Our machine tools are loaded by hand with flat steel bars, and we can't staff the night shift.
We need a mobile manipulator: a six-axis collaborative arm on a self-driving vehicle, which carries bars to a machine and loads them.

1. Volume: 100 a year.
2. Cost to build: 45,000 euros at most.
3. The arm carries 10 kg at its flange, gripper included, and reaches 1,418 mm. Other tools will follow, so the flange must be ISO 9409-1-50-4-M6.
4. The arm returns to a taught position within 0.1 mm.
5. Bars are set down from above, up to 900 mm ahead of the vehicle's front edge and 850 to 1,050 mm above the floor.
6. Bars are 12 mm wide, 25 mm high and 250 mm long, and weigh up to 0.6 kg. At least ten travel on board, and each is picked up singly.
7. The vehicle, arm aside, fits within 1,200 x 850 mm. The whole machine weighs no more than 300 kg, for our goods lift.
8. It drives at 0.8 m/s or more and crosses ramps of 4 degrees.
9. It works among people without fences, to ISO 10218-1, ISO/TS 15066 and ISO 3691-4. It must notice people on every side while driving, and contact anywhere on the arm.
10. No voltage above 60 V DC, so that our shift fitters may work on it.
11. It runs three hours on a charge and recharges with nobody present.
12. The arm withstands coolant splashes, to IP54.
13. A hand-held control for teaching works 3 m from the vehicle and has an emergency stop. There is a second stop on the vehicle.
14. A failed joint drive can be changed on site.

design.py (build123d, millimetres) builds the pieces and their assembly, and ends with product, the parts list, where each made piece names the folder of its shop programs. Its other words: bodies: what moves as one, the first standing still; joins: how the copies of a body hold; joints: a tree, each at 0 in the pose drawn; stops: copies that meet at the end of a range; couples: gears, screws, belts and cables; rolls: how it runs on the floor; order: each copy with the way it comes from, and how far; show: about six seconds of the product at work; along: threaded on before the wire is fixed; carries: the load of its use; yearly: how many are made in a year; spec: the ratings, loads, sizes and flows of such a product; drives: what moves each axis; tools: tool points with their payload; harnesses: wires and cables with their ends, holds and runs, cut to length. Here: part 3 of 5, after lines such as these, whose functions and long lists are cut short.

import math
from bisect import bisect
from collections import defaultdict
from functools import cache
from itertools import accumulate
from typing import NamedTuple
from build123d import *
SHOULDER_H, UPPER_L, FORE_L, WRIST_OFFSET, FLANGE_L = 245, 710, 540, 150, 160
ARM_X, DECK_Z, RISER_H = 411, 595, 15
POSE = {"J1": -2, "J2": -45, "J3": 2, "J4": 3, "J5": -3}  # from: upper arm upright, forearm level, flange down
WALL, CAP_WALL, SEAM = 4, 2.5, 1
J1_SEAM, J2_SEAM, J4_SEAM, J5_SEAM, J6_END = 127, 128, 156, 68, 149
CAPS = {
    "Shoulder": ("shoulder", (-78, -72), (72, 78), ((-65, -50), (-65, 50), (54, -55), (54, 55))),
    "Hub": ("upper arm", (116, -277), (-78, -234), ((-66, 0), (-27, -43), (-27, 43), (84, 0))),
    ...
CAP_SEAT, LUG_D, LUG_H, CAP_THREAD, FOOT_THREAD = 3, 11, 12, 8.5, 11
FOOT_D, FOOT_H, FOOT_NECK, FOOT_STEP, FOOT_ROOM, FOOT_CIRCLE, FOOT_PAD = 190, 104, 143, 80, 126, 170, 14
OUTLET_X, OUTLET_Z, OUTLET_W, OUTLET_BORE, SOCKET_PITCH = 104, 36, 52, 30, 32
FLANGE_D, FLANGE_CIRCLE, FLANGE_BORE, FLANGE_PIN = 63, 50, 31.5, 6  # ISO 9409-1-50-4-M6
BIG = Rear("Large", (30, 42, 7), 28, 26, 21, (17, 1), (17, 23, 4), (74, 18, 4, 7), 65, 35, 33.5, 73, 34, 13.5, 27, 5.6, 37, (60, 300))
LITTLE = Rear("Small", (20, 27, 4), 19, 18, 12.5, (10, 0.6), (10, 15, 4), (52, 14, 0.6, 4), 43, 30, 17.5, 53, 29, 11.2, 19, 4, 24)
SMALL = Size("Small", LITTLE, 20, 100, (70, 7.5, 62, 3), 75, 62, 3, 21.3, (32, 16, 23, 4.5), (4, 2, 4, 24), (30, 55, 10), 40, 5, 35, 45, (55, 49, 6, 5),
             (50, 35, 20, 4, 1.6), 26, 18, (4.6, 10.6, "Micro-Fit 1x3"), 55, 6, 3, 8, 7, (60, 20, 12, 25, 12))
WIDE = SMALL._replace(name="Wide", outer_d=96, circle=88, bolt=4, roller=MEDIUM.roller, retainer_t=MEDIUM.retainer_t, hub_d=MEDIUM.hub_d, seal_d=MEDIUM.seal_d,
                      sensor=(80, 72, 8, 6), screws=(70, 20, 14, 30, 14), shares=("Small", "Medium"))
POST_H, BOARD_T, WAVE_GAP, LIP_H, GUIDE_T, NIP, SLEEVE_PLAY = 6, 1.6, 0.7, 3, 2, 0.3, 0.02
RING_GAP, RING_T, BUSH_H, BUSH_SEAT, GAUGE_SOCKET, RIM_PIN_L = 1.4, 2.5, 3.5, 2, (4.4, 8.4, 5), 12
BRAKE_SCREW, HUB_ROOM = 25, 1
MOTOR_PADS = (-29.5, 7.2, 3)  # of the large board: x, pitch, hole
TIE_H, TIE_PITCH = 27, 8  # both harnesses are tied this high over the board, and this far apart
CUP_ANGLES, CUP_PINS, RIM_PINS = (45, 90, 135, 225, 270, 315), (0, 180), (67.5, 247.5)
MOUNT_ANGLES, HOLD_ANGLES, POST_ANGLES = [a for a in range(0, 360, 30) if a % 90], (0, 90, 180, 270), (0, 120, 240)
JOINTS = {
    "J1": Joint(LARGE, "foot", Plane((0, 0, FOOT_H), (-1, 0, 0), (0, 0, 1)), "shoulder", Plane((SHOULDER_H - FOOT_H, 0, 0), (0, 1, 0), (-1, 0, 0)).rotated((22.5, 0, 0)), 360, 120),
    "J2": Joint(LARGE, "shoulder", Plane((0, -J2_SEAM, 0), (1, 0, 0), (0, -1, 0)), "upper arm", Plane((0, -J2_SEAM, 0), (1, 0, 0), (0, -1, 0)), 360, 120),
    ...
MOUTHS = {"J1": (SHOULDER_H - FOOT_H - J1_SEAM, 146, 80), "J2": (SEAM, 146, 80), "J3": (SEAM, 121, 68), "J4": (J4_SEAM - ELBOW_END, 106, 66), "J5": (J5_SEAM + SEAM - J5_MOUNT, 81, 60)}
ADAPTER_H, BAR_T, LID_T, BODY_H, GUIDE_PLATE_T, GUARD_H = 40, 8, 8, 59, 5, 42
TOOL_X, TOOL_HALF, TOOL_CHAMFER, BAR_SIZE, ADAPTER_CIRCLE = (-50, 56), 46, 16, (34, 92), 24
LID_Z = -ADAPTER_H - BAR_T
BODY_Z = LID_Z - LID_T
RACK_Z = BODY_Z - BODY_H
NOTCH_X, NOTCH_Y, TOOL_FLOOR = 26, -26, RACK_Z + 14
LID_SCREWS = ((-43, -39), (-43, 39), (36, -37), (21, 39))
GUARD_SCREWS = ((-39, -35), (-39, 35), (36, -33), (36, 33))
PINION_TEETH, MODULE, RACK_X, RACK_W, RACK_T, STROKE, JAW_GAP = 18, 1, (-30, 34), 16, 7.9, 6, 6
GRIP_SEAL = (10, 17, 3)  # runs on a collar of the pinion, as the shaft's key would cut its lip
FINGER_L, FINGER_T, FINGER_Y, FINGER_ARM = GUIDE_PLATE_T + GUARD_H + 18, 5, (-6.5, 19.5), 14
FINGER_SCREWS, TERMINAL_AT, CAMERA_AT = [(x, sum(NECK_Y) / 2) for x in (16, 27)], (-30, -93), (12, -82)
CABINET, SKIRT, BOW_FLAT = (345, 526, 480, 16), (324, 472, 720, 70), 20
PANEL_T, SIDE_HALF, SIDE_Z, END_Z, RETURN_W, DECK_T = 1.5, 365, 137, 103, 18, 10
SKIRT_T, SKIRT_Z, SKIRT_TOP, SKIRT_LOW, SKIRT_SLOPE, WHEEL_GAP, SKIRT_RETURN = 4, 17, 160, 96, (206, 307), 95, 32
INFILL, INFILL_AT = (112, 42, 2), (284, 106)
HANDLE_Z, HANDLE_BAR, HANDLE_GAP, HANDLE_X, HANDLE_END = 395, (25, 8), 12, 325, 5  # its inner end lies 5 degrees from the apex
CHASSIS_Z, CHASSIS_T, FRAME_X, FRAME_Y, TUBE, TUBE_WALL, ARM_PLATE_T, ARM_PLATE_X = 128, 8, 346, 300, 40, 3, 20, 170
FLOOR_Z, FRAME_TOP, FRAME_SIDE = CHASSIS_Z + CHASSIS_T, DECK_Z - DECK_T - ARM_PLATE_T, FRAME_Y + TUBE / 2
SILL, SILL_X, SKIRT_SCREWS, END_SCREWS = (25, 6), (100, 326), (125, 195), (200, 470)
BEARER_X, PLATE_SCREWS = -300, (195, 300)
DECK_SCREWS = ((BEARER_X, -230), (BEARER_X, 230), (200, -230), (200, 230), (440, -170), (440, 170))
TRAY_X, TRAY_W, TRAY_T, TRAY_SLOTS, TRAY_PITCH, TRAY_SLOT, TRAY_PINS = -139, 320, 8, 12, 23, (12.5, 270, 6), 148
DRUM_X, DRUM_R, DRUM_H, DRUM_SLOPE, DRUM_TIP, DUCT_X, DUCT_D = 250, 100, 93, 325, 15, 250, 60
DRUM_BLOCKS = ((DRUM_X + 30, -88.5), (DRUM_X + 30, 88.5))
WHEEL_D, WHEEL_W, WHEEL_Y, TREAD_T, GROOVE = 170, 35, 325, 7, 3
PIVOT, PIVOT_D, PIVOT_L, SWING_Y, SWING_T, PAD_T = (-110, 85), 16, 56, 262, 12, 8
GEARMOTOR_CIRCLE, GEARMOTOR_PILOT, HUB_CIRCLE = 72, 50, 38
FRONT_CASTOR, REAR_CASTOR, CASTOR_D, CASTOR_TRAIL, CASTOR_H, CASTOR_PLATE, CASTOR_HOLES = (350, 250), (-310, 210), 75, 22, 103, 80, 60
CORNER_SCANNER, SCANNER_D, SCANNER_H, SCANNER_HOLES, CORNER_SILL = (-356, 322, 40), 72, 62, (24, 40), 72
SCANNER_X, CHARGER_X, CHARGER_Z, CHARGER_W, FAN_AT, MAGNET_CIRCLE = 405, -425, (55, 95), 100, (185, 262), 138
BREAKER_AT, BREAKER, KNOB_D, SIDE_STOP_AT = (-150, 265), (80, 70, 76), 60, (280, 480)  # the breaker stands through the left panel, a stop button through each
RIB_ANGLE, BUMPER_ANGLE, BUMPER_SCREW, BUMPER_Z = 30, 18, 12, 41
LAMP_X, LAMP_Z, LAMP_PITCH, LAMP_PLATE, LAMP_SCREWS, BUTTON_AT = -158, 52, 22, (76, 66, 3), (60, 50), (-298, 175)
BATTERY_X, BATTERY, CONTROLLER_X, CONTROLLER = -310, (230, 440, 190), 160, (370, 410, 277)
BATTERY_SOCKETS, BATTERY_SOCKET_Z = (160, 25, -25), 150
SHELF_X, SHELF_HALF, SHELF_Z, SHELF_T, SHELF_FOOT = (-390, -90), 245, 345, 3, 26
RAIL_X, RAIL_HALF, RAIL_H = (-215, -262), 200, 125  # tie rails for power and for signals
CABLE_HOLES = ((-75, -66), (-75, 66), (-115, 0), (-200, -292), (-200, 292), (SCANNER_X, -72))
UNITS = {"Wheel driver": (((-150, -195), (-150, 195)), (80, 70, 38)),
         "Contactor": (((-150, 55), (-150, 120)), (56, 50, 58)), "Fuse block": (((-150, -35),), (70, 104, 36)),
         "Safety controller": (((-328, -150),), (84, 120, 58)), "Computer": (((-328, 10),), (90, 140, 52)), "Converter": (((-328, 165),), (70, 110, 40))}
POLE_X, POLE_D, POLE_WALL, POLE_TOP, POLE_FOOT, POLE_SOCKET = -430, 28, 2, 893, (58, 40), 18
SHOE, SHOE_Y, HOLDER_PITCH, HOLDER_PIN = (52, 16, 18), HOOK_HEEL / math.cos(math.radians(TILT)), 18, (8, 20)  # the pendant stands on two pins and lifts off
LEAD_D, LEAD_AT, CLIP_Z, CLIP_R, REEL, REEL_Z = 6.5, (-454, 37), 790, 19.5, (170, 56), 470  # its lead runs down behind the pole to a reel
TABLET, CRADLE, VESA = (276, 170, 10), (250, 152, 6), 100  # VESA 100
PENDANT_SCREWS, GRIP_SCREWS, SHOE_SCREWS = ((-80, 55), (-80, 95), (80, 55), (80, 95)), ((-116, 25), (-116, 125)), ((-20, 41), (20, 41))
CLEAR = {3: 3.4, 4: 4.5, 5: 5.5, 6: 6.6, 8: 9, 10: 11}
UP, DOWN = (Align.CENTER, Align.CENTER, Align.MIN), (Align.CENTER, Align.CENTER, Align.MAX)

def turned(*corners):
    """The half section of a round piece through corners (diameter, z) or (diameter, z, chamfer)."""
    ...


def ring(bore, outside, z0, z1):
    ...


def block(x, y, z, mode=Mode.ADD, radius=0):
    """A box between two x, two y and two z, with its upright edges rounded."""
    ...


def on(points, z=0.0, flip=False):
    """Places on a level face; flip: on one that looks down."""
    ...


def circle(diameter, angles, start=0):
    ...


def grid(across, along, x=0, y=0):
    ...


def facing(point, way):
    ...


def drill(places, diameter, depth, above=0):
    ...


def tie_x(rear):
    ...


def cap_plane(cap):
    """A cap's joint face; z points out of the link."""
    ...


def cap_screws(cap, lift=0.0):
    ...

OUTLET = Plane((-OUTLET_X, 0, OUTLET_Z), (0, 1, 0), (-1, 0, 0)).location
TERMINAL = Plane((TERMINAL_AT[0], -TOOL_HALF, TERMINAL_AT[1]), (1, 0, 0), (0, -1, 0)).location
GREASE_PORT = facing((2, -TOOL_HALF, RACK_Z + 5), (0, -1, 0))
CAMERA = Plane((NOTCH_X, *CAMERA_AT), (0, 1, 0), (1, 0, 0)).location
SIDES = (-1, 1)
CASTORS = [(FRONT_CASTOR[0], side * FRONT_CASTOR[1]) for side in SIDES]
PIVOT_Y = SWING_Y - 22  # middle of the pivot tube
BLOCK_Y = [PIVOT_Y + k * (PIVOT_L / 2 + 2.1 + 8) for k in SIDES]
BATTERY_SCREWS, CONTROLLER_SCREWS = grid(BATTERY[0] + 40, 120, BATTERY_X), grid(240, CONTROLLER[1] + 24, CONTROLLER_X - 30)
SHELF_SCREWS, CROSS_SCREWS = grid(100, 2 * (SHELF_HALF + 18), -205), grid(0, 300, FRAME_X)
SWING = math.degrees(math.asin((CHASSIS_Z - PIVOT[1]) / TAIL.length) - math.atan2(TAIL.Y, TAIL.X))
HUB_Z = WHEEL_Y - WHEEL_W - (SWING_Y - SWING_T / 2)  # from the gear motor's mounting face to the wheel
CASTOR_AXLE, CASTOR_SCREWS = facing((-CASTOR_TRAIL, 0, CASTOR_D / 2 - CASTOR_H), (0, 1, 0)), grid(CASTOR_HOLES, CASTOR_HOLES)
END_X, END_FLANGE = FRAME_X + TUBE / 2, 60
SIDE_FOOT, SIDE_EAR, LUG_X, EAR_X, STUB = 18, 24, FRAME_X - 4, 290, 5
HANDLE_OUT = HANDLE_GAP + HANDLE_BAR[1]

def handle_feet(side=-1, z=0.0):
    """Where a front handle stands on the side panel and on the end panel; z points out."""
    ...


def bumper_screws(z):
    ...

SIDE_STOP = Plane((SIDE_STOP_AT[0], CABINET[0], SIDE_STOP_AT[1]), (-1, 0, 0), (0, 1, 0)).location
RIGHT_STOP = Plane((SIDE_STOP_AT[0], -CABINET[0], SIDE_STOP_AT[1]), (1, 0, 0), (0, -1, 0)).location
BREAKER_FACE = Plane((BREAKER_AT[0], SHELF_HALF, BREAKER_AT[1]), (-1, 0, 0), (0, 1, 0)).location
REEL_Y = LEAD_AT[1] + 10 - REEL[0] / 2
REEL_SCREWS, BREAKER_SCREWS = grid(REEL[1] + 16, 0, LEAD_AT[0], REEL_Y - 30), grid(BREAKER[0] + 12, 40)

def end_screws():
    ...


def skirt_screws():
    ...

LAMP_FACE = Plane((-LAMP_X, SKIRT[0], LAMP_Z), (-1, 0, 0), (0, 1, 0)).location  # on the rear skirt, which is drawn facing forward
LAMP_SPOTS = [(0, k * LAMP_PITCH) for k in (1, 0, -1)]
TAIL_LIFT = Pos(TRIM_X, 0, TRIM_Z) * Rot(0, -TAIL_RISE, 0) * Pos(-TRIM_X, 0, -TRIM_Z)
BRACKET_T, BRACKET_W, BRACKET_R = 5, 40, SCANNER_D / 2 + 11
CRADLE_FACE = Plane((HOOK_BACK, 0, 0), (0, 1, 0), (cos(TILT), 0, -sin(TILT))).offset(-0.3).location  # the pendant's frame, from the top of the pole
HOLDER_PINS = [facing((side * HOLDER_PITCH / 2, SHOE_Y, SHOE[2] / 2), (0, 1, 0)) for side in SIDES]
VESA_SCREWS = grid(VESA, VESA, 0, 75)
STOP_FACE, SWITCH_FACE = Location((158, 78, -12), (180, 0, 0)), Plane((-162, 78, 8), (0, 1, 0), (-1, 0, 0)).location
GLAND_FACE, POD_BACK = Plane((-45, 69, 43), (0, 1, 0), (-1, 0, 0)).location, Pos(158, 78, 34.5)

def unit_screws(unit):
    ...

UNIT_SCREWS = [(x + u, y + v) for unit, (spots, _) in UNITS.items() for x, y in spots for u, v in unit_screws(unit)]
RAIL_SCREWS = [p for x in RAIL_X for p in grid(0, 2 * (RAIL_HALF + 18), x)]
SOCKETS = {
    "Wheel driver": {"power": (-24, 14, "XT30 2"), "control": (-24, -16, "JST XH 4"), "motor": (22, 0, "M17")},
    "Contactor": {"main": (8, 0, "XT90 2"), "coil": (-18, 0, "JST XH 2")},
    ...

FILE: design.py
@cache
def make_unit(unit):
    """A boxed unit with two mounting ears, cooling ribs and its sockets on top."""
    length, width, height = UNITS[unit][1]
    with BuildPart() as box:
        block((-length / 2, length / 2), (-width / 2, width / 2), (0, height), radius=3)
        block((-length / 2 - 11, length / 2 + 11), (-8, 8), (0, 3), radius=3)
        drill(on(unit_screws(unit), 3), CLEAR[3], 3)
        with Locations(*[(x, y, height) for x, y, _ in SOCKETS[unit].values()]):
            Box(16, 24, 3, align=UP)
        if unit in ("Wheel driver", "Computer", "Converter"):
            with Locations((0, 0, height / 2)):
                with GridLocations(8, width, 7, 2):
                    Box(4, 8, height, mode=Mode.SUBTRACT)
    return box.part


@cache
def make_battery():
    length, width, height = BATTERY
    with BuildPart() as battery:
        block((-length / 2, length / 2), (-width / 2, width / 2), (0, height), radius=10)
        block((-length / 2 - 28, length / 2 + 28), (-72, 72), (0, 4), radius=4)
        drill(on([(x - BATTERY_X, y) for x, y in BATTERY_SCREWS], 4), CLEAR[6], 4)
        for y in BATTERY_SOCKETS:
            block((length / 2, length / 2 + 3), (y - 20, y + 20), (BATTERY_SOCKET_Z - 10, BATTERY_SOCKET_Z + 10))
    return battery.part


CONTROLLER_SOCKETS = {"arm": (DUCT_X - CONTROLLER_X, 0), "power": (-160, -35), "safety": (-160, -90), "net": (-160, 30), "pendant": (-160, 90)}


@cache
def make_controller():
    length, width, height = CONTROLLER
    with BuildPart() as box:
        block((-length / 2, length / 2), (-width / 2, width / 2), (0, height), radius=4)
        for x, y in CONTROLLER_SCREWS:
            block((x - CONTROLLER_X - 14, x - CONTROLLER_X + 14), (y - 14, y + 14), (0, 4), radius=3)
        drill(on([(x - CONTROLLER_X, y) for x, y in CONTROLLER_SCREWS], 4), CLEAR[6], 4)
        with Locations(*[(x, y, height) for x, y in CONTROLLER_SOCKETS.values()]):
            Box(30, 34, 3, align=UP)
        with Locations((0, 0, 0.7 * height)):
            with GridLocations(20, width, 12, 2):
                Box(8, 4, 70, mode=Mode.SUBTRACT)
    return box.part


@cache
def make_scanner():
    """z = 0 is the mounting face; its two leads leave the base toward +x."""
    with BuildPart() as scanner:
        revolve(turned((0, 0), (SCANNER_D, 0), (SCANNER_D, -28, 2), (SCANNER_D - 12, -28), (SCANNER_D, 6 - SCANNER_H), (SCANNER_D, -SCANNER_H, 1.5), (0, -SCANNER_H)), Axis.Z)
        block((0, SCANNER_D / 2), (-30, 30), (-24, -4), radius=3)
        drill(on(grid(*SCANNER_HOLES)), 5, 10)
    return scanner.part


@cache
def make_charge_contacts():
    """Two plates and a pilot look astern through the skirt; the vehicle backs them against a dock's sprung pins."""
    nose, (low, top) = -SKIRT[1] - CHARGER_X, (z - CHASSIS_Z for z in CHARGER_Z)
    with BuildPart() as contacts:
        block((-28, 28), (-CHARGER_W / 2, CHARGER_W / 2), (low, 0), radius=6)
        block((nose, 0), (-CHARGER_W / 2, CHARGER_W / 2), (low, top))
        block((-14, 14), (-72, 72), (-4, 0), radius=4)
        for y, half in ((-32, 15), (0, 8), (32, 15)):
            block((nose - 4, nose), (y - half, y + half), (low + 3, top - 3))
        drill(on(grid(0, 124)), CLEAR[6], 4)
    return contacts.part


@cache
def make_main_breaker():
    """On the shelf's left leg; its collar reaches through the panel, which comes off over the knob."""
    length, width, height = BREAKER
    with BuildPart() as breaker:
        block((-length / 2, length / 2), (-width / 2, width / 2), (0, height), radius=3)
        block((-length / 2 - 11, length / 2 + 11), (-28, 28), (0, 3), radius=3)
        Cylinder(KNOB_D / 2, CABINET[0] - SHELF_HALF + 2, align=UP)
        drill(on([(0, 0)], CABINET[0] - SHELF_HALF + 2), 12.1, 24)
        drill(on(BREAKER_SCREWS, 3), CLEAR[3], 3)
    return breaker.part


@cache
def make_breaker_knob():
    with BuildPart() as knob:
        revolve(turned((0, -22), (12, -22), (12, 0.1), (48, 0.1), (48, 5, 1), (0, 5)), Axis.Z)
        block((-6, 6), (-23, 23), (5, 18), radius=4)
        drill([facing((6, 13, 11), (1, 0, 0))], 7, 12)  # for a padlock
    return knob.part


@cache
def make_cable_reel():
    """Hangs under the deck; x and y as in the vehicle."""
    x, (diameter, width), top = LEAD_AT[0], REEL, DECK_Z - DECK_T
    with BuildPart() as reel:
        with Locations(facing((x, REEL_Y, REEL_Z), (1, 0, 0))):
            Cylinder(diameter / 2, width)
        block((x - 10, x + 10), (LEAD_AT[1] - 14, LEAD_AT[1] + 8), (REEL_Z, REEL_Z + 60), radius=3)
        block((x - 20, x + 20), (REEL_Y - 45, REEL_Y - 15), (REEL_Z, top))
        block((x - width / 2 - 14, x + width / 2 + 14), (REEL_Y - 45, REEL_Y - 15), (top - 4.5, top), radius=4)
        drill(on(REEL_SCREWS, top), CLEAR[4], 4.5)
    return reel.part


@cache
def make_fan():
    with BuildPart() as fan:
        block((-30, 30), (-30, 30), (0, 25), radius=4)
        revolve(ring(26, 57, 0, 25), Axis.Z, mode=Mode.SUBTRACT)
        with Locations((0, 0, 24)):
            with PolarLocations(20, 12):
                Box(19, 2, 2)
        revolve(ring(39, 43, 23, 25), Axis.Z)
        drill(on(grid(50, 50), 25), CLEAR[4], 25)
    return fan.part


@cache
def make_arm_socket():
    with BuildPart() as socket:
        block((-20, 20), (-20, 20), (0, 3), radius=3)
        revolve(ring(0, 27, -6, 16), Axis.Z)
        drill(on(grid(SOCKET_PITCH, SOCKET_PITCH), 3), CLEAR[3], 3)
    return socket.part


# ================================================================ where each copy stands, what it moves with, and when it is fitted
AT, BODIES, JOINS, ORDER = defaultdict(list), defaultdict(list), [], []
HINGES, COUPLES, STOPS, DRIVES, ROLLERS, NAMED = [], [], [], [], [], {}
BASE = "vehicle"

FRAMES = {"foot": Pos(ARM_X, 0, DECK_Z + RISER_H)}
FRAMES["shoulder"] = FRAMES["foot"] * Rot(0, 0, POSE["J1"]) * Pos(0, 0, SHOULDER_H) * Rot(0, 90, 0)
FRAMES["upper arm"] = FRAMES["shoulder"] * Rot(0, POSE["J2"] - 180, 0)
FRAMES["elbow"] = FRAMES["upper arm"] * Pos(UPPER_L, 0, 0) * Rot(0, 90 - POSE["J2"] - POSE["J3"], 0)
FRAMES["forearm"] = FRAMES["elbow"] * Rot(POSE["J4"], 0, 0)
FRAMES["wrist"] = FRAMES["forearm"] * Pos(FORE_L, -WRIST_OFFSET, 0) * Rot(0, 90 + POSE["J5"], 0) * Rot(180, 0, 0)
FRAMES["tool"] = FRAMES["wrist"] * Pos(FLANGE_L, 0, 0) * Rot(180, 0, 0) * Rot(0, -90, 0)
PENDANT = Pos(POLE_X, 0, POLE_TOP) * CRADLE_FACE
LEAD_CLIP = Location((POLE_X, 0, CLIP_Z), math.degrees(math.atan2(LEAD_AT[1], LEAD_AT[0] - POLE_X)))
HOME, FLIP, ABOUT = Location(), Rot(180, 0, 0), Rot(0, 0, 180)
SCANNERS = {"front": Location((SCANNER_X, 0, CHASSIS_Z), -90),
            **{name: Pos(CORNER_SCANNER[0], side * CORNER_SCANNER[1], CORNER_SCANNER[2]) * FLIP for name, side in zip(("right", "left"), SIDES)}}


def point(place, x=0.0, y=0.0, z=0.0):
    return [round(v, 4) for v in (place * Pos(x, y, z)).position]


def way(place, x=0.0, y=0.0, z=1.0):
    return [round(v, 7) for v in ((place * Pos(x, y, z)).position - place.position).normalized()]


def put(steps, piece, body, places, side=1, travel=40, join=None):
    """Fits copies of a piece. side: from their own +z (1) or -z (-1), or from a direction; None: with the step before. join: (kind, copy, ...)."""
    names, by_way = [], defaultdict(list)
    for place in places if isinstance(places, list) else [places]:
        AT[piece].append(place)
        names.append(f"{piece}-{len(AT[piece])}")
        if side is not None:
            by_way[tuple(way(place, z=side) if side in (1, -1) else side)].append(names[-1])
    BODIES[body] += names
    if side is None:
        steps[-1]["put"] += names
    steps += [{"put": copies, "from": list(direction), "travel": travel} if steps else {"put": copies} for direction, copies in by_way.items()]
    if join:
        JOINS.extend([name, other, join[0]] for name in names for other in join[1:])
    return names if isinstance(places, list) else names[0]


def screw(steps, body, size, length, places, kind="Cap", sunk=0, singly=False):
    for some in [[place] for place in places] if singly else [places]:
        put(steps, f"{kind} screw M{size}x{length}", body, some, 1, length + sunk + 2)


def fit(steps, name, group, direction, travel):
    """Fits what was built aside."""
    ORDER.append({"group": name, "steps": group})
    steps.append({"put": ["@" + name], "from": list(direction), "travel": travel})


def by_path(steps, frame, *moves):
    """The last step comes in by several straight moves, listed from its place outward."""
    steps[-1] = {"put": steps[-1]["put"], "path": [[math.hypot(*move) * v for v in way(frame, *move)] for move in moves]}


def within(frame, places):
    return [frame * place for place in places]


def hinge(name, parent, child, place, **more):
    HINGES.append({"name": name, "type": "hinge", "on": parent, "moves": child, "at": point(place), "axis": way(place), **more})


def build_frame():
    steps, top = ORDER, FRAME_TOP - TUBE / 2
    chassis = put(steps, "Chassis", BASE, HOME)
    posts = {(i, k): put(steps, "Post", BASE, Location((i * FRAME_X, k * FRAME_Y, FLOOR_Z), 90 - 90 * i), join=("weld", chassis)) for i in SIDES for k in SIDES}
    rails = [put(steps, "Side rail", BASE, Plane((-END_X, k * FRAME_Y, top), (0, 0, 1), (1, 0, 0)).location, (0, 0, 1), join=("weld", posts[-1, k], posts[1, k])) for k in SIDES]
    put(steps, "Cross rail", BASE, [Plane((i * FRAME_X, TUBE / 2 - FRAME_Y, top), (0, 0, 1), (0, 1, 0)).location for i in SIDES], (0, 0, 1), 50, ("weld", *rails))
    for (i, k), post in posts.items():
        sill = put(steps, "Sill", BASE, Location((0, k * (FRAME_SIDE - SILL[1] / 2), FLOOR_Z + SILL[0] / 2), 90 - 90 * i), (0, k, 0), join=("weld", chassis))
        put(steps, "Lug", BASE, facing((i * LUG_X, k * FRAME_SIDE, HANDLE_Z), (0, k, 0)), join=("weld", post))
        put(steps, "Lug", BASE, Pos(i * EAR_X, k * (FRAME_SIDE + 10), SIDE_Z + PANEL_T), (0, k, 0), join=("weld", sill))
    for turn in (HOME, ABOUT):
        spots = [turn * Location((SKIRT[1] - SKIRT[2], 0, CHASSIS_Z), k * (BUMPER_ANGLE - 0.5)) * Pos(SKIRT[2] - SKIRT_T - 4.5, 0) for k in SIDES]
        stays = put(steps, "Bumper stay", BASE, spots, -1, 20, ("weld", chassis))
        put(steps, "Bumper bar", BASE, turn * Pos(0, 0, BUMPER_Z), -1, 20, ("weld", *stays))
    brackets = [Location((CORNER_SCANNER[0], side * CORNER_SCANNER[1], CORNER_SCANNER[2]), 90 + 90 * side) for side in SIDES]
    put(steps, "Scanner bracket", BASE, brackets, -1, 20, ("weld", chassis))
    for place in on(CASTORS, CASTOR_H):
        put(steps, "Castor spacer", BASE, place, -1)
        fit_castor(steps, BASE, place, 35)

def fit_castor(steps, body, place, screw_l):
    fork, wheel = (f"castor {part} {len(AT['Castor plate']) + 1}" for part in ("fork", "wheel"))
    put(steps, "Castor plate", body, place, -1)
    put(steps, "Castor fork", fork, place, None)
    ROLLERS.append([wheel, put(steps, "Castor wheel", wheel, place * CASTOR_AXLE, None)])
    screw(steps, body, 6, screw_l, within(place, on(CASTOR_SCREWS, -4, True)))
    hinge(fork, body, fork, place)
    hinge(wheel, fork, wheel, place * CASTOR_AXLE)


def build_wheel_drive(name, side):
    arm, wheel, steps = f"{name} swing arm", f"{name} wheel", []
    out = lambda x, y, z: Plane((x, side * y, z), (1, 0, 0), (0, side, 0)).location
    pivot, axle = out(PIVOT[0], PIVOT_Y, PIVOT[1]), out(0, SWING_Y - SWING_T / 2, WHEEL_D / 2)
    plate = put(steps, "Swing arm", arm, Pos(0, side * SWING_Y, 0) * Plane.XZ.location)
    tube = put(steps, "Pivot tube", arm, pivot, -1, 30, ("weld", plate))
    castor = Pos(REAR_CASTOR[0], side * REAR_CASTOR[1], CASTOR_H)
    put(steps, "Castor pad", arm, castor, (0, -side, 0), 20, ("weld", plate))
    put(steps, "Pivot bush", arm, [pivot * turn * Pos(0, 0, PIVOT_L / 2) for turn in (HOME, FLIP)], 1, 20, ("press", tube))
    pin = put(steps, "Pivot pin", BASE, pivot * Pos(0, 0, -45), 1, 90)
    blocks = [Pos(PIVOT[0], side * y, PIVOT[1]) for y in BLOCK_Y]
    for place, k in zip(blocks, SIDES):
        put(steps, "Pivot block", BASE, place, (0, side * k, 0), 25, ("press", pin))
    motor = put(steps, "Gear motor", arm, axle, -1, 50)
    output = put(steps, "Gear motor output", wheel, axle, None)
    screw(steps, arm, 6, 25, within(axle, on(circle(GEARMOTOR_CIRCLE, 4, 45), SWING_T)))
    hinge(arm, BASE, arm, facing(point(pivot), (0, 1, 0)), range=[-SWING, SWING], holds_by="load")
    fit_castor(steps, arm, castor, 12)
    fit(ORDER, f"{name} drive", steps, (0, 0, -1), 60)
    screw(ORDER, BASE, 8, 65, [p for place in blocks for p in within(place, on(grid(34, 0), -14, True))])
    rim, steps = axle * Pos(0, 0, HUB_Z), []
    hub = put(steps, "Wheel hub", wheel, rim)
    ROLLERS.insert(0, [wheel, put(steps, "Tyre", wheel, rim, -1, 40, ("glue", hub))])
    magnets = put(steps, "Cap magnet", wheel, within(rim, on(circle(MAGNET_CIRCLE, 6), WHEEL_W - 5)), 1, 10, ("glue", hub))
    fit(ORDER, wheel, steps, (0, side, 0), 60)
    screw(ORDER, wheel, 6, 20, within(rim, on(circle(HUB_CIRCLE, 4), 10)))
    put(ORDER, "Wheel cap", wheel, rim * Pos(0, 0, WHEEL_W - 2), join=("magnet", *magnets))
    hinge(wheel, arm, wheel, facing(point(axle), (0, 1, 0)))
    STOPS.extend({"joint": arm, "at": limit, "between": [plate, "Chassis-1"]} for limit in (-SWING, SWING))
    DRIVES.append({"joint": wheel, "by": [motor, output], "rated": 23, "peak": 60, "speed": 680, "brake": True})
    NAMED[name, "motor"] = motor


def build_cabinet():
    steps = ORDER
    put(steps, "Charge contacts", BASE, Pos(CHARGER_X, 0, CHASSIS_Z), (-1, 0, 0), 120)
    screw(steps, BASE, 6, 10, on(grid(0, 124, CHARGER_X), CHASSIS_Z - 4, True))
    for turn, skirt in ((HOME, "Front skirt"), (ABOUT, "Rear skirt")):
        group = []
        shell = put(group, skirt, BASE, turn)
        put(group, "Bumper trim", BASE, turn if skirt == "Front skirt" else turn * TAIL_LIFT, (0, 0, -1), 30, ("glue", shell))
        if skirt == "Front skirt":
            infills = [Plane((INFILL_AT[0], side * (SKIRT[0] - SKIRT_T), INFILL_AT[1]), (1, 0, 0), (0, side, 0)).location for side in SIDES]
            put(group, "Skirt infill", BASE, infills, -1, 40, ("glue", shell))
        else:
            for side in SIDES:
                put(group, "Corner infill", BASE, turn * Pos(0, side * (SKIRT[0] - SKIRT_T - INFILL[2] / 2)) * Plane.XZ.location, (0, side, 0), 40, ("glue", shell))
            face = turn * LAMP_FACE
            put(group, "Lamp plate", BASE, face)
            screw(group, BASE, 5, 12, within(face, on(grid(*LAMP_SCREWS), LAMP_PLATE[2])), "Button")
            put(group, "Nut M5", BASE, within(face, on(grid(*LAMP_SCREWS), -SKIRT_T, True)), 1, 12)
            for colour, spot in zip(("Red", "Yellow", "Green"), within(face, on(LAMP_SPOTS, LAMP_PLATE[2]))):
                put(group, f"{colour} lamp", BASE, spot)
            put(group, "Ring nut", BASE, within(face, on(LAMP_SPOTS, -SKIRT_T, True)), 1, 22)
        fit(steps, skirt.lower(), group, (0, 0, -1), 170)
        screw(steps, BASE, 5, 10, within(turn, skirt_screws()), "Button")
    screw(steps, BASE, 5, 12, within(ABOUT, bumper_screws(BUMPER_Z + 3)), "Button")
    put(steps, "Battery", BASE, Pos(BATTERY_X, 0, FLOOR_Z), (-1, 0, 0), 400)
    put(steps, "Arm controller", BASE, Pos(CONTROLLER_X, 0, FLOOR_Z), (1, 0, 0), 520)
    screw(steps, BASE, 6, 10, on(BATTERY_SCREWS + CONTROLLER_SCREWS, FLOOR_Z + 4))
    for place, direction, length, plate in zip(SCANNERS.values(), ((0, 0, -1), (0, -1, 0), (0, 1, 0)), (16, 12, 12), (CHASSIS_T, BRACKET_T, BRACKET_T)):
        put(steps, "Laser scanner", BASE, place, direction, 90)
        screw(steps, BASE, 5, length, within(place, on(grid(*SCANNER_HOLES), plate)), "Button")
    group = []
    put(group, "Shelf", BASE, HOME)
    put(group, "Tie rail", BASE, on([(x, 0) for x in RAIL_X], SHELF_Z))
    screw(group, BASE, 3, 6, on(RAIL_SCREWS, SHELF_Z + SHELF_T))
    for unit, (spots, _) in UNITS.items():
        put(group, unit, BASE, on(spots, SHELF_Z), 1, 140)
    screw(group, BASE, 3, 6, on(UNIT_SCREWS, SHELF_Z + 3))
    fit(steps, "electrics", group, (-1, 0, 0), 420)
    screw(steps, BASE, 6, 10, on(SHELF_SCREWS, FLOOR_Z + SHELF_T))
    breaker = put(steps, "Main breaker", BASE, BREAKER_FACE)
    knob = BREAKER_FACE * Pos(0, 0, CABINET[0] - SHELF_HALF + 2)
    hinge("main switch", BASE, "knob", knob, range=[0, 90], holds_by=[put(steps, "Breaker knob", "knob", knob, None), breaker])
    screw(steps, BASE, 3, 6, within(BREAKER_FACE, on(BREAKER_SCREWS, 3)))
    for place in on(grid(0, 2 * FAN_AT[1], FAN_AT[0]), FLOOR_Z):
        put(steps, "Fan", BASE, place)
        screw(steps, BASE, 4, 30, within(place, on(grid(50, 50), 25)))
    put(steps, "Chassis grommet", BASE, on(CABLE_HOLES, FLOOR_Z), 1, 14)
    put(steps, "Arm plate", BASE, HOME)
    put(steps, "Deck bearer", BASE, Pos(BEARER_X, 0, FRAME_TOP + ARM_PLATE_T / 2))
    screw(steps, BASE, 8, 20, on([p for x in (BEARER_X, *PLATE_SCREWS) for p in grid(0, 2 * FRAME_Y, x)] + CROSS_SCREWS, FRAME_TOP - TUBE_WALL, True), sunk=TUBE, singly=True)
    deck = put(steps, "Deck", BASE, HOME)
    screw(steps, BASE, 4, 25, on(DECK_SCREWS, FRAME_TOP, True), sunk=TUBE + 10, singly=True)
    put(steps, "Tray pin", BASE, on(grid(0, 2 * TRAY_PINS, TRAY_X), DECK_Z - DECK_T), join=("press", deck))
    put(steps, "Tray", BASE, Pos(TRAY_X, 0, DECK_Z), join=("rests", deck))


def drive_frames(name):
    """A drive's frame on the side of its housing and on the side of its output."""
    joint = JOINTS[name]
    return FRAMES[joint.carrier] * joint.mount.location * Rot(0, 0, -60), FRAMES[joint.driven] * joint.output.location


def body_of(link):
    return BASE if link == "foot" else link


def build_drive(into, name, posed):
    """Builds a joint's cartridge aside and screws it into the link that carries it; posed: the joint's angle as drawn, about the drive's z."""
    joint = JOINTS[name]
    j, rear, (case, out) = joint.size, joint.size.rear, drive_frames(name)
    size, kit, still, moved, rotor = j.name, rear.name, body_of(joint.carrier), joint.driven, f"{name} rotor"
    at = lambda z, frame=case: frame * Pos(0, 0, z)
    core, bearing = j.shares or (size, size)
    motor, spindle, gear = [], [], []

    shaft = put(spindle, f"{core} rotor shaft", rotor, case)
    magnets = put(spindle, f"{core} rotor", rotor, at(j.stack_z), 1, 70, ("glue", shaft))
    for z, side in ((j.floor_z - rear.ball[2], -1), (j.front_ball_z, 1)):
        put(spindle, f"{kit} ball bearing inner", rotor, at(z), side, 40, ("press", shaft))
        race = put(spindle, f"{kit} ball bearing outer", still, at(z), None)
    housing = put(motor, f"{size} motor housing", still, case)
    stator = put(motor, f"{core} stator", still, at(j.stack_z), 1, 70, ("glue", housing))
    put(motor, f"{kit} wave washer", still, at(j.floor_z - rear.ball[2] - WAVE_GAP), 1, 70)
    fit(motor, f"{name} spindle", spindle, way(case), 90)
    put(motor, f"{size} bearing plate", still, case, join=("glue", race))
    cam = put(motor, f"{core} wave generator", rotor, at(j.spline_z + 0.3), 1, 30, ("glue", shaft))

    put(gear, f"{size} gear housing", still, case)
    journal, cover = [], []
    hub = put(journal, f"{size} output hub", moved, out)
    put(journal, f"{bearing} roller bearing inner", moved, at(j.roller_z), 1, 30, ("press", hub))
    put(journal, f"{bearing} roller bearing outer", still, at(j.roller_z), None)
    fit(gear, f"{name} hub", journal, way(case), 30)
    retainer = put(cover, f"{size} retainer", still, case)
    put(cover, f"{bearing} output seal", still, at(j.roller_top), -1, 10, ("press", retainer))
    fit(gear, f"{name} retainer", cover, way(case), 20)
    screw(gear, still, j.bolt, j.screws[2], within(case, on(circle(j.circle, HOLD_ANGLES), j.front_z)))
    sensor = put(gear, f"{size} torque sensor", moved, out, 1, 20)
    put(gear, f"Dowel {j.bolt}x{RIM_PIN_L}", moved, within(out, on(circle(j.sensor[1], RIM_PINS), j.out_z - RIM_PIN_L / 2)), 1, 15, ("press", sensor))
    # The pins are pressed in with the hub on an anvil and their slots in the line of the load; the flexspline is pressed onto their ends by its boss.
    pins = put(gear, "Spring pin {2}x{3}".format(*j.clamp), moved, within(out, on(circle(j.boss[2], CUP_PINS), j.boss_z - j.boss[3] + 0.5)), 1, 45, ("press", hub, sensor))
    cup = put(gear, f"{core} flexspline", moved, at(j.spline_z, out), -1, 45, ("press", *pins))
    put(gear, f"{core} clamp ring", moved, at(j.clamp_z, out), -1, 45)
    screw(gear, moved, j.clamp[0], j.screws[3], within(out, on(circle(j.boss[2], CUP_ANGLES), j.clamp_z, True)))
    put(gear, f"{core} circular spline", still, at(j.spline_z), -1, 25)
    fit(motor, f"{name} gear", gear, way(case), 30)
    screw(motor, still, j.spline[3], j.screws[1], within(case, on(circle(j.spline[2], HOLD_ANGLES), j.spline[3] + 0.3, True)))

    sleeve = put(motor, f"{size} cable sleeve", moved, out, 1, 190, ("glue", sensor))
    put(motor, f"{kit} tail bearing outer", rotor, at(j.brake_z - 2.5), -1, 25, ("glue", shaft))  # its seals shut the gear's grease in
    put(motor, f"{kit} tail bearing inner", moved, at(j.brake_z - 2.5), None, join=("glue", sleeve))
    gauges = put(motor, f"{size} gauge bridge", moved, at(j.out_z, out), 1, 15, ("glue", sensor))
    brake = put(motor, f"{kit} brake", still, at(j.brake_z), -1, 40)
    put(motor, f"{kit} brake disc", rotor, at(j.brake_z), None)
    screw(motor, still, 3, BRAKE_SCREW, within(case, on(circle(rear.post_circle, rear.brake_angles), j.brake_z, True)))
    put(motor, f"{kit} motor encoder ring", rotor, at(j.brake_z), -1, 20, ("glue", shaft))
    posts = circle(rear.post_circle, POST_ANGLES)
    put(motor, "Board spacer", still, within(case, on(posts, j.board_z)), -1, 15)
    face = at(j.board_z) * FLIP
    board = put(motor, f"{kit} joint board", still, face, 1, 15)
    put(motor, f"{kit} output encoder ring", moved, at(j.encoder_z, out), -1, 15, ("glue", sleeve))  # set on a feeler gauge
    put(motor, f"{kit} sleeve bush", moved, [at(j.out_z, out), at(j.encoder_z, out) * FLIP], 1, 10, ("press", sleeve))
    arch = face * Pos(0, 0, BOARD_T) * Rot(0, 0, -60)
    guide = put(motor, f"{kit} cable guide", still, arch, 1, 15)
    screw(motor, still, 3, rear.post_screw, within(case, on(posts[:2], j.board_z - BOARD_T - GUIDE_T, True) + on(posts[2:], j.board_z - BOARD_T, True)))
    fit(into, f"{name} drive", motor, way(case), 160)
    screw(into, still, j.bolt, j.screws[0], within(case, on(circle(j.circle, MOUNT_ANGLES), j.front_z)), sunk=15)

    # The range is the arm's own; on the vehicle the controller also keeps it off cabinet and pendant, and from stretching out astern.
    forward = list(FRAMES).index(joint.carrier) < list(FRAMES).index(moved)
    hinge(name, *((still, moved) if forward else (moved, still)), case, range=[-joint.travel / 2 - posed, joint.travel / 2 - posed])
    hinge(rotor, still, rotor, case)
    COUPLES.append({"follows": rotor, "drive": name, "ratio": -j.ratio if forward else j.ratio, "between": [cam, cup], "unit": True})
    rated, peak = TORQUES[core]
    DRIVES.append({"joint": name, "by": [stator, magnets], "rated": rated, "peak": peak, "speed": joint.speed, "brake": True})
    NAMED.update({(name, "stator"): stator, (name, "brake"): brake, (name, "board"): board, (name, "gauges"): gauges, (name, "guide"): (guide, arch)})


# Rated: the gears' own; motor x ratio x 0.7 gives 403, 168 and 42 N m, and the brakes hold 640, 400 and 60.
# The large gear is of the high-torque series, which has the outline of the standard 294 N m set; the controller limits its peak.
# With 10 kg on the flange, gripper included, J2, J3, J4 and J5 carry 292, 107, 27 and 19 N m.
TORQUES = {"Large": (382, 650), "Medium": (137, 333), "Small": (40, 82)}


def bolt_output(name):
    j, out = JOINTS[name].size, drive_frames(name)[1]
    spots = circle(j.sensor[1], 8)
    for some in [[spot] for spot in spots] if j is WIDE else [spots]:
        screw(ORDER, JOINTS[name].driven, j.bolt, j.screws[4], within(out, on(some, j.out_z + j.web_t)))
        if j is WIDE:  # past the J3 drive's cable guide
            by_path(ORDER, out, (0, 0, j.screws[4] + 3), (-some[0][0] / 3, -some[0][1] / 3, 0), (0, 0, J4_SEAM))


def seam_seal(steps, name, holder, z=SEAM, join="press"):
    put(steps, f"{JOINTS[name].size.name} seam seal", JOINTS[name].driven, drive_frames(name)[1] * Pos(0, 0, z), -1, 35, (join, holder))


def build_arm():
    steps, foot = ORDER, FRAMES["foot"]
    along = {name: way(drive_frames(name)[0]) for name in JOINTS}
    riser = put(steps, "Riser", BASE, Pos(ARM_X, 0, DECK_Z - DECK_T))
    put(steps, "Dowel 8x20", BASE, within(foot, on(circle(FOOT_CIRCLE, 2, 90), -12)), join=("press", riser))
    group = []
    put(group, "Foot", BASE, foot)
    put(group, "Arm socket", BASE, foot * OUTLET)
    screw(group, BASE, 3, 10, within(foot * OUTLET, on(grid(SOCKET_PITCH, SOCKET_PITCH), 3)))
    build_drive(group, "J1", POSE["J1"])
    fit(steps, "foot", group, (0, 0, 1), 20)
    screw(steps, BASE, 8, 55, within(foot, on(circle(FOOT_CIRCLE, 4, 45), FOOT_PAD)))

    group = []
    shoulder = put(group, "Shoulder", "shoulder", FRAMES["shoulder"])
    seam_seal(group, "J1", put(group, "Foot ring", "shoulder", foot, -1, 10, ("glue", shoulder)), 2, "glue")
    fit(steps, "shoulder", group, along["J1"], 130)
    bolt_output("J1")
    build_drive(steps, "J2", -POSE["J2"])

    group = []
    upper = put(group, "Upper arm", "upper arm", FRAMES["upper arm"])
    seam_seal(group, "J2", upper, 2)
    seam_seal(group, "J3", upper, 2)
    fit(steps, "upper arm", group, along["J2"], 110)
    bolt_output("J2")

    group = []
    elbow = put(group, "Elbow", "elbow", FRAMES["elbow"])
    seam_seal(group, "J4", put(group, "Forearm ring", "elbow", drive_frames("J4")[1], -1, 10, ("glue", elbow)), join="glue")
    build_drive(group, "J3", POSE["J2"] + POSE["J3"])
    fit(steps, "elbow", group, [-v for v in along["J3"]], 100)
    bolt_output("J3")

    group = []
    put(group, "Forearm", "forearm", FRAMES["forearm"])
    build_drive(group, "J4", -POSE["J4"])
    build_drive(group, "J5", -90 - POSE["J5"])
    fit(steps, "forearm", group, [-v for v in along["J4"]], 80)
    bolt_output("J4")

    group = []
    wrist = put(group, "Wrist", "wrist", FRAMES["wrist"])
    seam_seal(group, "J5", wrist, MOUTHS["J5"][0] + 1)
    fit(steps, "wrist", group, along["J5"], 60)
    bolt_output("J5")
    build_drive(steps, "J6", 0)
    tool, end = FRAMES["tool"], FRAMES["tool"] * Pos(0, 0, FLANGE_L - J6_END) * FLIP
    put(steps, "Tool flange", "tool", tool, -1, 20)
    screw(steps, "tool", 3, 12, within(tool, on(circle(SMALL.sensor[1], 8, 22.5), 3.3, True)), sunk=4)
    closing = put(steps, "Wrist ring", "wrist", end, 1, 25, ("glue", wrist))  # set in sealant, and drawn out to change the drive
    put(steps, "Flange seal", "wrist", end * Pos(0, 0, -1), 1, 20, ("press", closing))


def build_gripper():
    steps, tool, down = ORDER, FRAMES["tool"], way(FRAMES["tool"], z=-1)
    group = []
    adapter = put(group, "Tool adapter", "tool", tool)
    put(group, f"Dowel {FLANGE_PIN}x12", "tool", tool * Pos(FLANGE_CIRCLE / 2, 0, -6), 1, 12, ("press", adapter))
    fit(steps, "adapter", group, down, 20)
    screw(steps, "tool", 6, 16, within(tool, on(circle(FLANGE_CIRCLE, 4, 45), -8, True)), sunk=ADAPTER_H)
    put(steps, "Tool bar", "tool", tool, -1, 10)
    group = []
    put(group, "Gripper lid", "tool", tool)
    put(group, "Tool grommet", "tool", tool * Pos(0, 0, LID_Z), 1, 14)
    fit(steps, "lid", group, down, 10)
    screw(steps, "tool", 4, 25, within(tool, on(circle(ADAPTER_CIRCLE, 4), BODY_Z, True)))
    group = []
    body = put(group, "Gripper body", "tool", tool)
    put(group, "Gripper seal", "tool", tool * Pos(0, 0, TOOL_FLOOR - 3 - GRIP_SEAL[2]), -1, 20, ("press", body))
    motor = put(group, "Gripper motor", "tool", tool * Pos(0, 0, TOOL_FLOOR), 1, 65)
    shaft = put(group, "Gripper motor shaft", "pinion", tool * Pos(0, 0, RACK_Z + 0.5), None)
    screw(group, "tool", 3, 8, within(tool, on(grid(0, 38), TOOL_FLOOR + 3)))
    put(group, "Camera", "tool", tool * CAMERA, 1, 40)
    put(group, "Tool terminal", "tool", tool * TERMINAL, 1, 10, ("glue", body))
    screw(group, "tool", 5, 10, [tool * GREASE_PORT], "Button")
    pinion = put(group, "Pinion", "pinion", tool * Pos(0, 0, RACK_Z + 0.5), -1, 12, ("glue", shaft))
    per_degree = math.radians(MODULE * PINION_TEETH / 2)
    hinge("grip", "tool", "pinion", tool * FLIP, range=[0, STROKE / per_degree])
    jaws = {"jaw 1": tool, "jaw 2": tool * ABOUT}
    for jaw, place in jaws.items():
        rack = put(group, "Rack", jaw, place * Pos(0, 0, RACK_Z + 0.05), -1, 12)
        HINGES.append({"name": jaw, "type": "slide", "on": "tool", "moves": jaw, "at": point(place, 0, RACK_W, RACK_Z + 4), "axis": way(place, 1, 0, 0), "range": [0, STROKE]})
        COUPLES.append({"follows": jaw, "drive": "grip", "ratio": per_degree, "between": [rack, pinion]})
        STOPS.extend({"joint": jaw, "at": end, "between": [rack, body]} for end in (0, STROKE))
    put(group, "Guide plate", "tool", tool, -1, 10)
    put(group, "Finger guard", "tool", tool, -1, 10)
    screw(group, "tool", 4, 16, within(tool, on(GUARD_SCREWS, RACK_Z - GUIDE_PLATE_T - 3, True)))
    for jaw, place in jaws.items():
        put(group, "Finger", jaw, place * Pos(0, 0, RACK_Z + 0.05), -1, 55)
        screw(group, jaw, 3, 20, within(place, on(FINGER_SCREWS, RACK_Z + 0.05 - FINGER_ARM, True)))
    fit(steps, "gripper", group, down, 20)
    screw(steps, "tool", 4, 12, within(tool, on(LID_SCREWS, LID_Z - 4.3)), sunk=15, singly=True)
    DRIVES.append({"joint": "grip", "by": [motor, shaft], "rated": 1.3, "peak": 2, "speed": 190})


def close_arm():
    for cap, (link, *_) in CAPS.items():
        frame = FRAMES[link]
        face = frame * cap_plane(cap).location
        put(ORDER, f"{cap} gasket", link, face, 1, 70)
        if cap == "Shoulder":
            group = []
            shell = put(group, "Shoulder cap", link, frame)
            lens = put(group, "Light guide", link, frame, way(face), 20, ("glue", shell))
            put(group, "Light strip", link, frame, way(face, z=-1), 90, ("glue", lens))
            fit(ORDER, "shoulder cap", group, way(face), 80)
        else:
            put(ORDER, f"{cap} cap", link, frame, way(face), 70)
        screw(ORDER, link, 4, 10, within(frame, cap_screws(cap, CAP_SEAT)), "Button")


def build_pendant():
    stand, group, face, body = [], [], PENDANT, "pendant"
    foot = put(stand, "Pole foot", BASE, Pos(POLE_X, 0, DECK_Z))
    pole = put(stand, "Pole", BASE, Pos(POLE_X, 0, DECK_Z + 5), join=("glue", foot))
    put(stand, "Lead clip", BASE, LEAD_CLIP, 1, 140, ("glue", pole))
    hook = put(stand, "Cradle hook", BASE, Pos(POLE_X, 0, POLE_TOP), join=("glue", pole))
    put(stand, "Dowel {}x{}".format(*HOLDER_PIN), BASE, [face * pin * Pos(0, 0, -HOLDER_PIN[1] / 2) for pin in HOLDER_PINS], 1, 14, ("press", hook))
    fit(ORDER, "stand", stand, (0, 0, 1), 30)
    screw(ORDER, BASE, 5, 20, on([(POLE_X + x, y) for x, y in circle(44, 3)], DECK_Z - DECK_T, True))
    put(ORDER, "Deck grommet", BASE, Pos(*LEAD_AT, DECK_Z), 1, 16)
    put(ORDER, "Cable reel", BASE, HOME, (-1, 0, 0), 120)
    screw(ORDER, BASE, 4, 10, on(REEL_SCREWS, DECK_Z - DECK_T - 4.5, True))

    put(group, "Cradle plate", body, face)
    shoe = put(group, "Pendant shoe", body, face)
    screw(group, body, 4, 12, within(face, on(SHOE_SCREWS, 0.12 - CRADLE[2], True)), "Countersunk")
    put(group, "Tablet", body, face * Pos(0, 0, -CRADLE[2]), -1)
    screw(group, body, 4, 12, within(face, on(VESA_SCREWS)), "Button")
    shell, grip = [], []
    housing = put(shell, "Pendant housing", body, face)
    put(shell, "Cable gland", body, face * GLAND_FACE, 1, 14)
    put(shell, "Gland nut", body, face * GLAND_FACE * Pos(0, 0, -2.5) * FLIP)
    by_path(shell, face, (10, 0, 0), (0, 0, -70))
    put(shell, "Stop button", body, face * STOP_FACE)
    put(shell, "Ring nut", body, face * STOP_FACE * Pos(0, 0, -3) * FLIP, 1, 50)
    put(shell, "Hole plug", body, face * POD_BACK, 1, 10, ("press", housing))
    fit(group, "pendant housing", shell, way(face, 1, 0, 0), 260)
    handle = put(grip, "Pendant grip", body, face)
    put(grip, "Enabling switch", body, face * SWITCH_FACE, 1, 12, ("glue", handle))
    fit(group, "pendant grip", grip, way(face), 40)
    screw(group, body, 3, 8, within(face, on(PENDANT_SCREWS + GRIP_SCREWS, 2.5)))
    put(group, "Hand strap", body, face, join=("glue", handle, housing))
    fit(ORDER, "pendant", group, way(face, z=-1), 100)
    by_path(ORDER, face, (0, HOLDER_PIN[1] / 2 + 1.5, 0), (0, 0, -100))
    HINGES.append({"name": "pendant", "type": "slide", "on": BASE, "moves": body, "at": point(face * HOLDER_PINS[0]), "axis": way(face, 0, 1, 0), "range": [0, HOLDER_PIN[1] / 2 - 3], "lifts_off": True})
    STOPS.append({"joint": "pendant", "at": 0, "between": [shoe, hook]})


def close_cabinet():
    steps, group, deck = ORDER, [], Pos(0, 0, DECK_Z)
    wall = put(group, "Drum wall", BASE, deck)
    put(group, "Lug", BASE, on(DRUM_BLOCKS, DECK_Z), -1, 30, ("weld", wall))
    put(group, "Drum top", BASE, deck, 1, 70, ("weld", wall))
    fit(steps, "drum", group, (-1, 0, 0), 120)
    screw(steps, BASE, 6, 25, on(DRUM_BLOCKS, DECK_Z - DECK_T, True), sunk=ARM_PLATE_T + TUBE + 10, singly=True)
    for turn, name in ((HOME, "front"), (ABOUT, "rear")):
        group = []
        panel = put(group, "End panel", BASE, turn)
        put(group, "Panel rib", BASE, turn * Pos(0, 0, HANDLE_Z), way(turn, -1, 0, 0), 30, ("weld", panel))  # stitched, 20 in every 100, from the middle outward
        put(group, "Clinch nut", BASE, within(turn, end_screws()), 1, 5, ("press", panel))
        fit(steps, f"{name} panel", group, way(turn, 1, 0, 0), 200)
        screw(steps, BASE, 6, 10, [turn * place * Pos(0, 0, -PANEL_T - TUBE_WALL) * FLIP for place in end_screws()], sunk=TUBE, singly=True)
    group, button = [], facing((BUTTON_AT[0], -CABINET[0], BUTTON_AT[1]), (0, -1, 0))
    put(group, "Right panel", BASE, HOME)
    put(group, "Reset button", BASE, button)
    put(group, "Ring nut", BASE, button * Pos(0, 0, -PANEL_T) * FLIP, 1, 26)
    put(group, "Stop button", BASE, RIGHT_STOP)
    put(group, "Ring nut", BASE, RIGHT_STOP * Pos(0, 0, -PANEL_T) * FLIP, 1, 26)
    fit(steps, "right panel", group, (0, -1, 0), 60)
    group = []
    put(group, "Left panel", BASE, ABOUT)
    put(group, "Stop button", BASE, SIDE_STOP)
    put(group, "Ring nut", BASE, SIDE_STOP * Pos(0, 0, -PANEL_T) * FLIP, 1, 26)
    fit(steps, "left panel", group, (0, 1, 0), 60)
    screw(steps, BASE, 6, 10, on(grid(2 * EAR_X, 2 * FRAME_SIDE + 20), SIDE_Z, True), "Button")
    for turn in (HOME, FLIP, ABOUT, ABOUT * FLIP):
        place = Pos(0, 0, HANDLE_Z) * turn
        put(steps, "Handle spacer", BASE, within(place, handle_feet()), 1, 10)
        put(steps, "Handle", BASE, place, way(place, 1, -1, 0), 40)
        screw(steps, BASE, 6, 30, [place * foot * Pos(0, 0, HANDLE_OUT - 0.08) for foot in handle_feet()], "Countersunk")


build_frame()
build_wheel_drive("right", -1)
build_wheel_drive("left", 1)
build_cabinet()
build_arm()
build_gripper()
close_arm()
build_pendant()
close_cabinet()


# ================================================================ wiring
# 48 V, 30 A: battery - main breaker, turned from outside - fuse block. From there 15 A to the arm controller, 5 A to the converter, and through
#   two contactors in series 10 A to each wheel driver. The charge contacts feed the battery's own fused inlet, 20 A, which is dead until the pilot touches.
# 24 V, 3.5 A, from the converter: computer, fans, safety controller; from that, scanners, lamps, reset button and contactor coils.
# Each joint board drives its own motor: it reads both absolute encoders and the torque sensor, closes the loops and switches the brake.
#   One trunk runs from the arm controller through all joints: 48 V for J1 to J3, 15 A; 48 V for the wrist, 5 A; 24 V, 2 A, for boards, light, gripper
#   and camera; CAN FD with set points at 500 Hz, terminated in the controller and in the tool terminal; and two stop channels of 24 V, 2 A.
#   SAFE1 alone feeds brake coils and gate drivers. SAFE2 holds a second switch in each coil's return, and enables the gate drivers.
# Each wheel driver reaches its motor, encoder and brake by one hybrid cable, and the computer by CAN.
# The pendant's stop button and enabling switch go to the arm controller, the side stop buttons, in series, and the scanners to the safety controller. The two share
#   both stop channels: a stop drops SAFE1 and SAFE2, takes the torque off the wheel drivers and opens both contactors, and all eight brakes fall in.
HARNESSES, X, Y, Z = [], (1, 0, 0), (0, 1, 0), (0, 0, 1)
BUS = (("+24V", "orange"), ("GND", "black"), ("CAN_H", "white"), ("CAN_L", "blue"))  # CAN_H and CAN_L are twisted together all the way
GAUGES = (("+3V3", "red"), ("GND", "black"), ("TORQUE1", "green"), ("TORQUE2", "grey"))
PHASES = (("U", "brown"), ("V", "black"), ("W", "grey"))
MOTOR_WIRE = {"MR60": (12, 21), "MR30": (16, 11.5), "Micro-Fit 1x3": (22, 3.4)}  # AWG, amps at the rated torque; the peaks are 36, 28 and 7 A
# The trunk's plugs, from pin 1; and each net's colour and AWG between large and between small boards.
TRUNK_PINS = {"Large": ("+48V a", "+48V b", "+48W", "SAFE1", "CAN_H", "GND a", "GND b", "+24V", "SAFE2", "CAN_L"),
              "Small": ("+48W", "+24V", "SAFE1", "CAN_H", "GND a", "GND b", "SAFE2", "CAN_L"), "Tool": ("+24V", "GND a", "CAN_H", "CAN_L")}
TRUNK_WIRES = {"+48V": ("red", 18, 18), "+48W": ("brown", 22, 22), "GND": ("black", 18, 24), "+24V": ("orange", 26, 26),
               "SAFE1": ("yellow", 26, 26), "SAFE2": ("violet", 26, 26), "CAN_H": ("white", 26, 26), "CAN_L": ("blue", 26, 26)}
MEAN_AMPS = {"J1": 1.5, "J2": 2.5, "J3": 1.5, "J4": 0.5, "J5": 0.5, "J6": 0.5}
# Free lengths between the ends and holds of each harness, run by run.
LENGTHS = {
    "Foot": (100, 47),
    "J1 motor": (65,), "J1 brake": (65,), "J1": (17, 255, 47, 40, 70),
    "J2 motor": (65,), "J2 brake": (65,), "J2": (17, 325, 480, 40, 110),
    "J3 motor": (60,), "J3 brake": (65,), "J3": (17, 300, 65, 40, 95),
    "J4 motor": (29,), "J4 brake": (50,), "J4": (16, 255, 50, 34, 85), "Forearm": (38, 305, 38),
    "J5 motor": (29,), "J5 brake": (50,), "J5": (16, 190, 38, 36, 31),
    "J6 motor": (29,), "J6 brake": (50,), "J6": (16, 225, 135, 34, 70),
    "Light": (165,), "Gripper motor": (60,), "Camera": (80,),
    "Battery": (340,), "Charging": (115, 300, 115, 135), "Fuse feed": (265, 345), "Controller feed": (210,), "Contactors": (125, 54, 55),
    "Wheel feed": (150, 150, 130, 90, 135, 155, 205), "Right wheel": (585,), "Left wheel": (585,), "Arm cable": (155,),
    "Control": (140, 130, 120, 84, 165, 125, 90, 130, 135, 105, 135, 130, 315), "Lamps": (225, 275, 260, 110, 135, 155),
    "Fans": (315, 325, 275, 280, 160, 235, 160), "Front scanner": (280, 425, 290, 205, 110, 265), "Right scanner": (62, 300, 275, 425),
    "Left scanner": (62, 300, 355, 350, 135), "Side stop": (300, 310, 300, 175, 125, 225, 227, 227, 245), "Safety network": (140,), "Arm network": (440,),
    "Reel": (81, 435), "Pendant": (264, 445, 26, 34, 50, 195, 180),
}


def back(direction):
    return tuple(-v for v in direction)


def end(copy, by, frame, at, out, row=Y, **more):
    return {"on": copy, "by": by, "at": point(frame, *at), "out": way(frame, *out), "row": way(frame, *row), **more}


def tie(copy, frame, at, along):
    return {"tie": copy, "at": point(frame, *at), "along": way(frame, *along)}


def taped(copy, at, along):
    return {"by": "tape", "on": copy, "at": at, "along": along}


def via(frame, *points):
    return [point(frame, *p) for p in points]


def unit_end(unit, socket, number=1):
    (spots, size), (u, v, plug) = UNITS[unit], SOCKETS[unit][socket]
    return end(f"{unit}-{number}", plug, Pos(*spots[number - 1], SHELF_Z), (u, v, size[2] + 3), Z, keyed="by its length and a coloured sleeve")


def controller_end(socket, plug):
    return end("Arm controller-1", plug, Pos(CONTROLLER_X, 0, FLOOR_Z), (*CONTROLLER_SOCKETS[socket], CONTROLLER[2] + 3), Z, keyed="by its coding")


def pair(a, b, size, amps, plus="+48V", first=(1, 1)):
    return [[net, f"{a}.{first[0] + k}", f"{b}.{first[1] + k}", f"{size} {colour}", amps] for k, (net, colour) in enumerate(((plus, "red"), ("0V", "black")))]


def straight(a, b, nets, sizes, amps):
    """Two supply wires and two signal wires, pin to pin."""
    return [[net, f"{a}.{k + 1}", f"{b}.{k + 1}", f"AWG{sizes[k // 2]} PTFE flex {colour}", amps if k < 2 else 0.02] for k, (net, colour) in enumerate(nets)]

def trunk(a, b, plugs, first):
    """The wires that two plugs of the trunk share; they feed the joints from the first on, and the tool."""
    fed = [(MEAN_AMPS[name], JOINTS[name].size.rear) for name in list(JOINTS)[first - 1:]]
    amps = {"+48V": sum(mean for mean, rear in fed if rear is BIG), "+48W": sum(mean for mean, rear in fed if rear is LITTLE),
            "+24V": 0.35 + 0.07 * len(fed), "SAFE1": sum(rear.brake[3] for _, rear in fed) / 24}
    amps["GND"] = sum(amps.values())
    near, far = (TRUNK_PINS[plug] for plug in plugs)
    nets = {pin: pin.split()[0] for pin in near if pin in far}
    gauge = lambda net: 26 if "Tool" in plugs else TRUNK_WIRES[net][1 + ("Small" in plugs)]
    return [[net, f"{a}.{near.index(pin) + 1}", f"{b}.{far.index(pin) + 1}", f"AWG{gauge(net)} PTFE flex {TRUNK_WIRES[net][0]}",
             round(amps.get(net, 0.02) / list(nets.values()).count(net), 2)] for pin, net in nets.items()]


def harness(name, after, ends, runs, holds=None, covers=None, **cores):
    lengths, laid = iter(LENGTHS.get(name, ())), []
    for run in runs:
        stops = [k for k, stop in enumerate(run) if isinstance(stop, str)]
        for a, b in zip(stops, stops[1:]):
            steps, cover = [run[a], next(lengths, 0), *run[a + 1:b + 1]], (covers or {}).get((run[a], run[b]))
            laid.append({"via": steps, "cover": cover} if cover else steps)
    HARNESSES.append({"name": name, "after": after, "ends": ends, "holds": holds or {}, "runs": laid, **cores})


def lead(name, after, a, b, points, holds=None, wires=None, **cable):
    harness(name, after, {"a": a, "b": b}, [["a", *points, "b"]], holds, **({"wires": wires} if wires else {"cables": [{"from": "a", "to": "b", **cable}]}))


def guide_tie(name, y):
    guide, arch = NAMED[name, "guide"]
    return tie(guide, arch, (tie_x(JOINTS[name].size.rear), y, TIE_H), X)


def arrival(name):
    """Where a neighbour's harness is tied and plugged at a drive: its end, its hold, and the run between them."""
    return ({name: {"board": NAMED[name, "board"], "ref": "J2", "keyed": "by its length", "after": PLUGGED[name]}}, {f"{name} tie": {**guide_tie(name, TIE_PITCH), "after": PLUGGED[name]}},
            [f"{name} tie", *via(NAMED[name, "guide"][1], (-4, TIE_PITCH + 2, TIE_H + 1)), name])


# The steps after which the neighbour is plugged in.
PLUGGED = {"J1": "@J1 drive", "J2": "@J2 drive", "J3": "@forearm", "J4": "@J4 drive", "J5": "@J5 drive", "J6": "@J6 drive"}


def wire_drive(name, far, plug, first, gauge_way=()):
    """A drive is wired before it goes into its link, and brings its own length of the trunk, threaded through its sleeve. far: the end, holds and run beyond the output."""
    j, (case, out), board, (guide, arch) = JOINTS[name].size, drive_frames(name), NAMED[name, "board"], NAMED[name, "guide"]
    rear, socket_x, (gauge, amps) = j.rear, -j.socket_r - j.socket[0] / 2, MOTOR_WIRE[j.socket[2]]
    loop = ((socket_x - 2, 0, j.board_z - 17), (MOTOR_PADS[0] + 2, 0, j.board_z - 17)) if rear is BIG else ((socket_x, 0, j.board_z - 6),)
    lead(f"{name} motor", guide, end(NAMED[name, "stator"], j.socket[2], case, (socket_x, 0, j.back_z - 2), back(Z)), {"board": board, "ref": "J5"},
         via(case, *loop), wires=[[net, f"a.{k}", f"b.{k}", f"AWG{gauge} PTFE flex {colour}", amps] for k, (net, colour) in enumerate(PHASES, 1)])
    lead(f"{name} brake", guide, end(NAMED[name, "brake"], "lead", case, (-rear.flat, 0.6 * rear.plug_r, j.brake_z + 5), (-1, 0, -1)), {"board": board, "ref": "J4"},
         via(case, (-rear.flat - 2.5, 0.6 * rear.plug_r, j.board_z), (*circle(rear.post_circle + 6, [125])[0], j.board_z - 15)),
         wires=[[net, f"a.{k}", f"b.{k}", f"AWG26 PTFE {colour}", round(rear.brake[3] / 24, 2)] for k, net, colour in ((1, "SAFE1", "yellow"), (2, "BRAKE", "white"))])
    (last,), holds, run = far
    ends = {"board": {"board": board, "ref": "J1", "fitted_in_place": True, "keyed": "by its length"}, "amplifier": {"board": board, "ref": "J3"},
            "gauges": end(NAMED[name, "gauges"], "JST GH 4", out, (j.gauge_r, 0, j.out_z + GAUGE_SOCKET[2]), Z), **far[0]}
    runs = [["board", "own tie", *via(case, (0, 0, j.mouth_z), (0, 0, 0), (0, 0, j.out_z + BUSH_H)), *run],
            ["amplifier", *via(arch, (rear.plug_r, 8, TIE_H)), "own tie"], ["gauges", *gauge_way, next(iter(holds))]]
    harness(name, guide, ends, runs, {"own tie": guide_tie(name, 0), **holds}, {("bridge", "inline"): "braid"},
            wires=trunk("board", last, (rear.name, plug), first) + straight("amplifier", "gauges", GAUGES, (30, 30), 0.02))
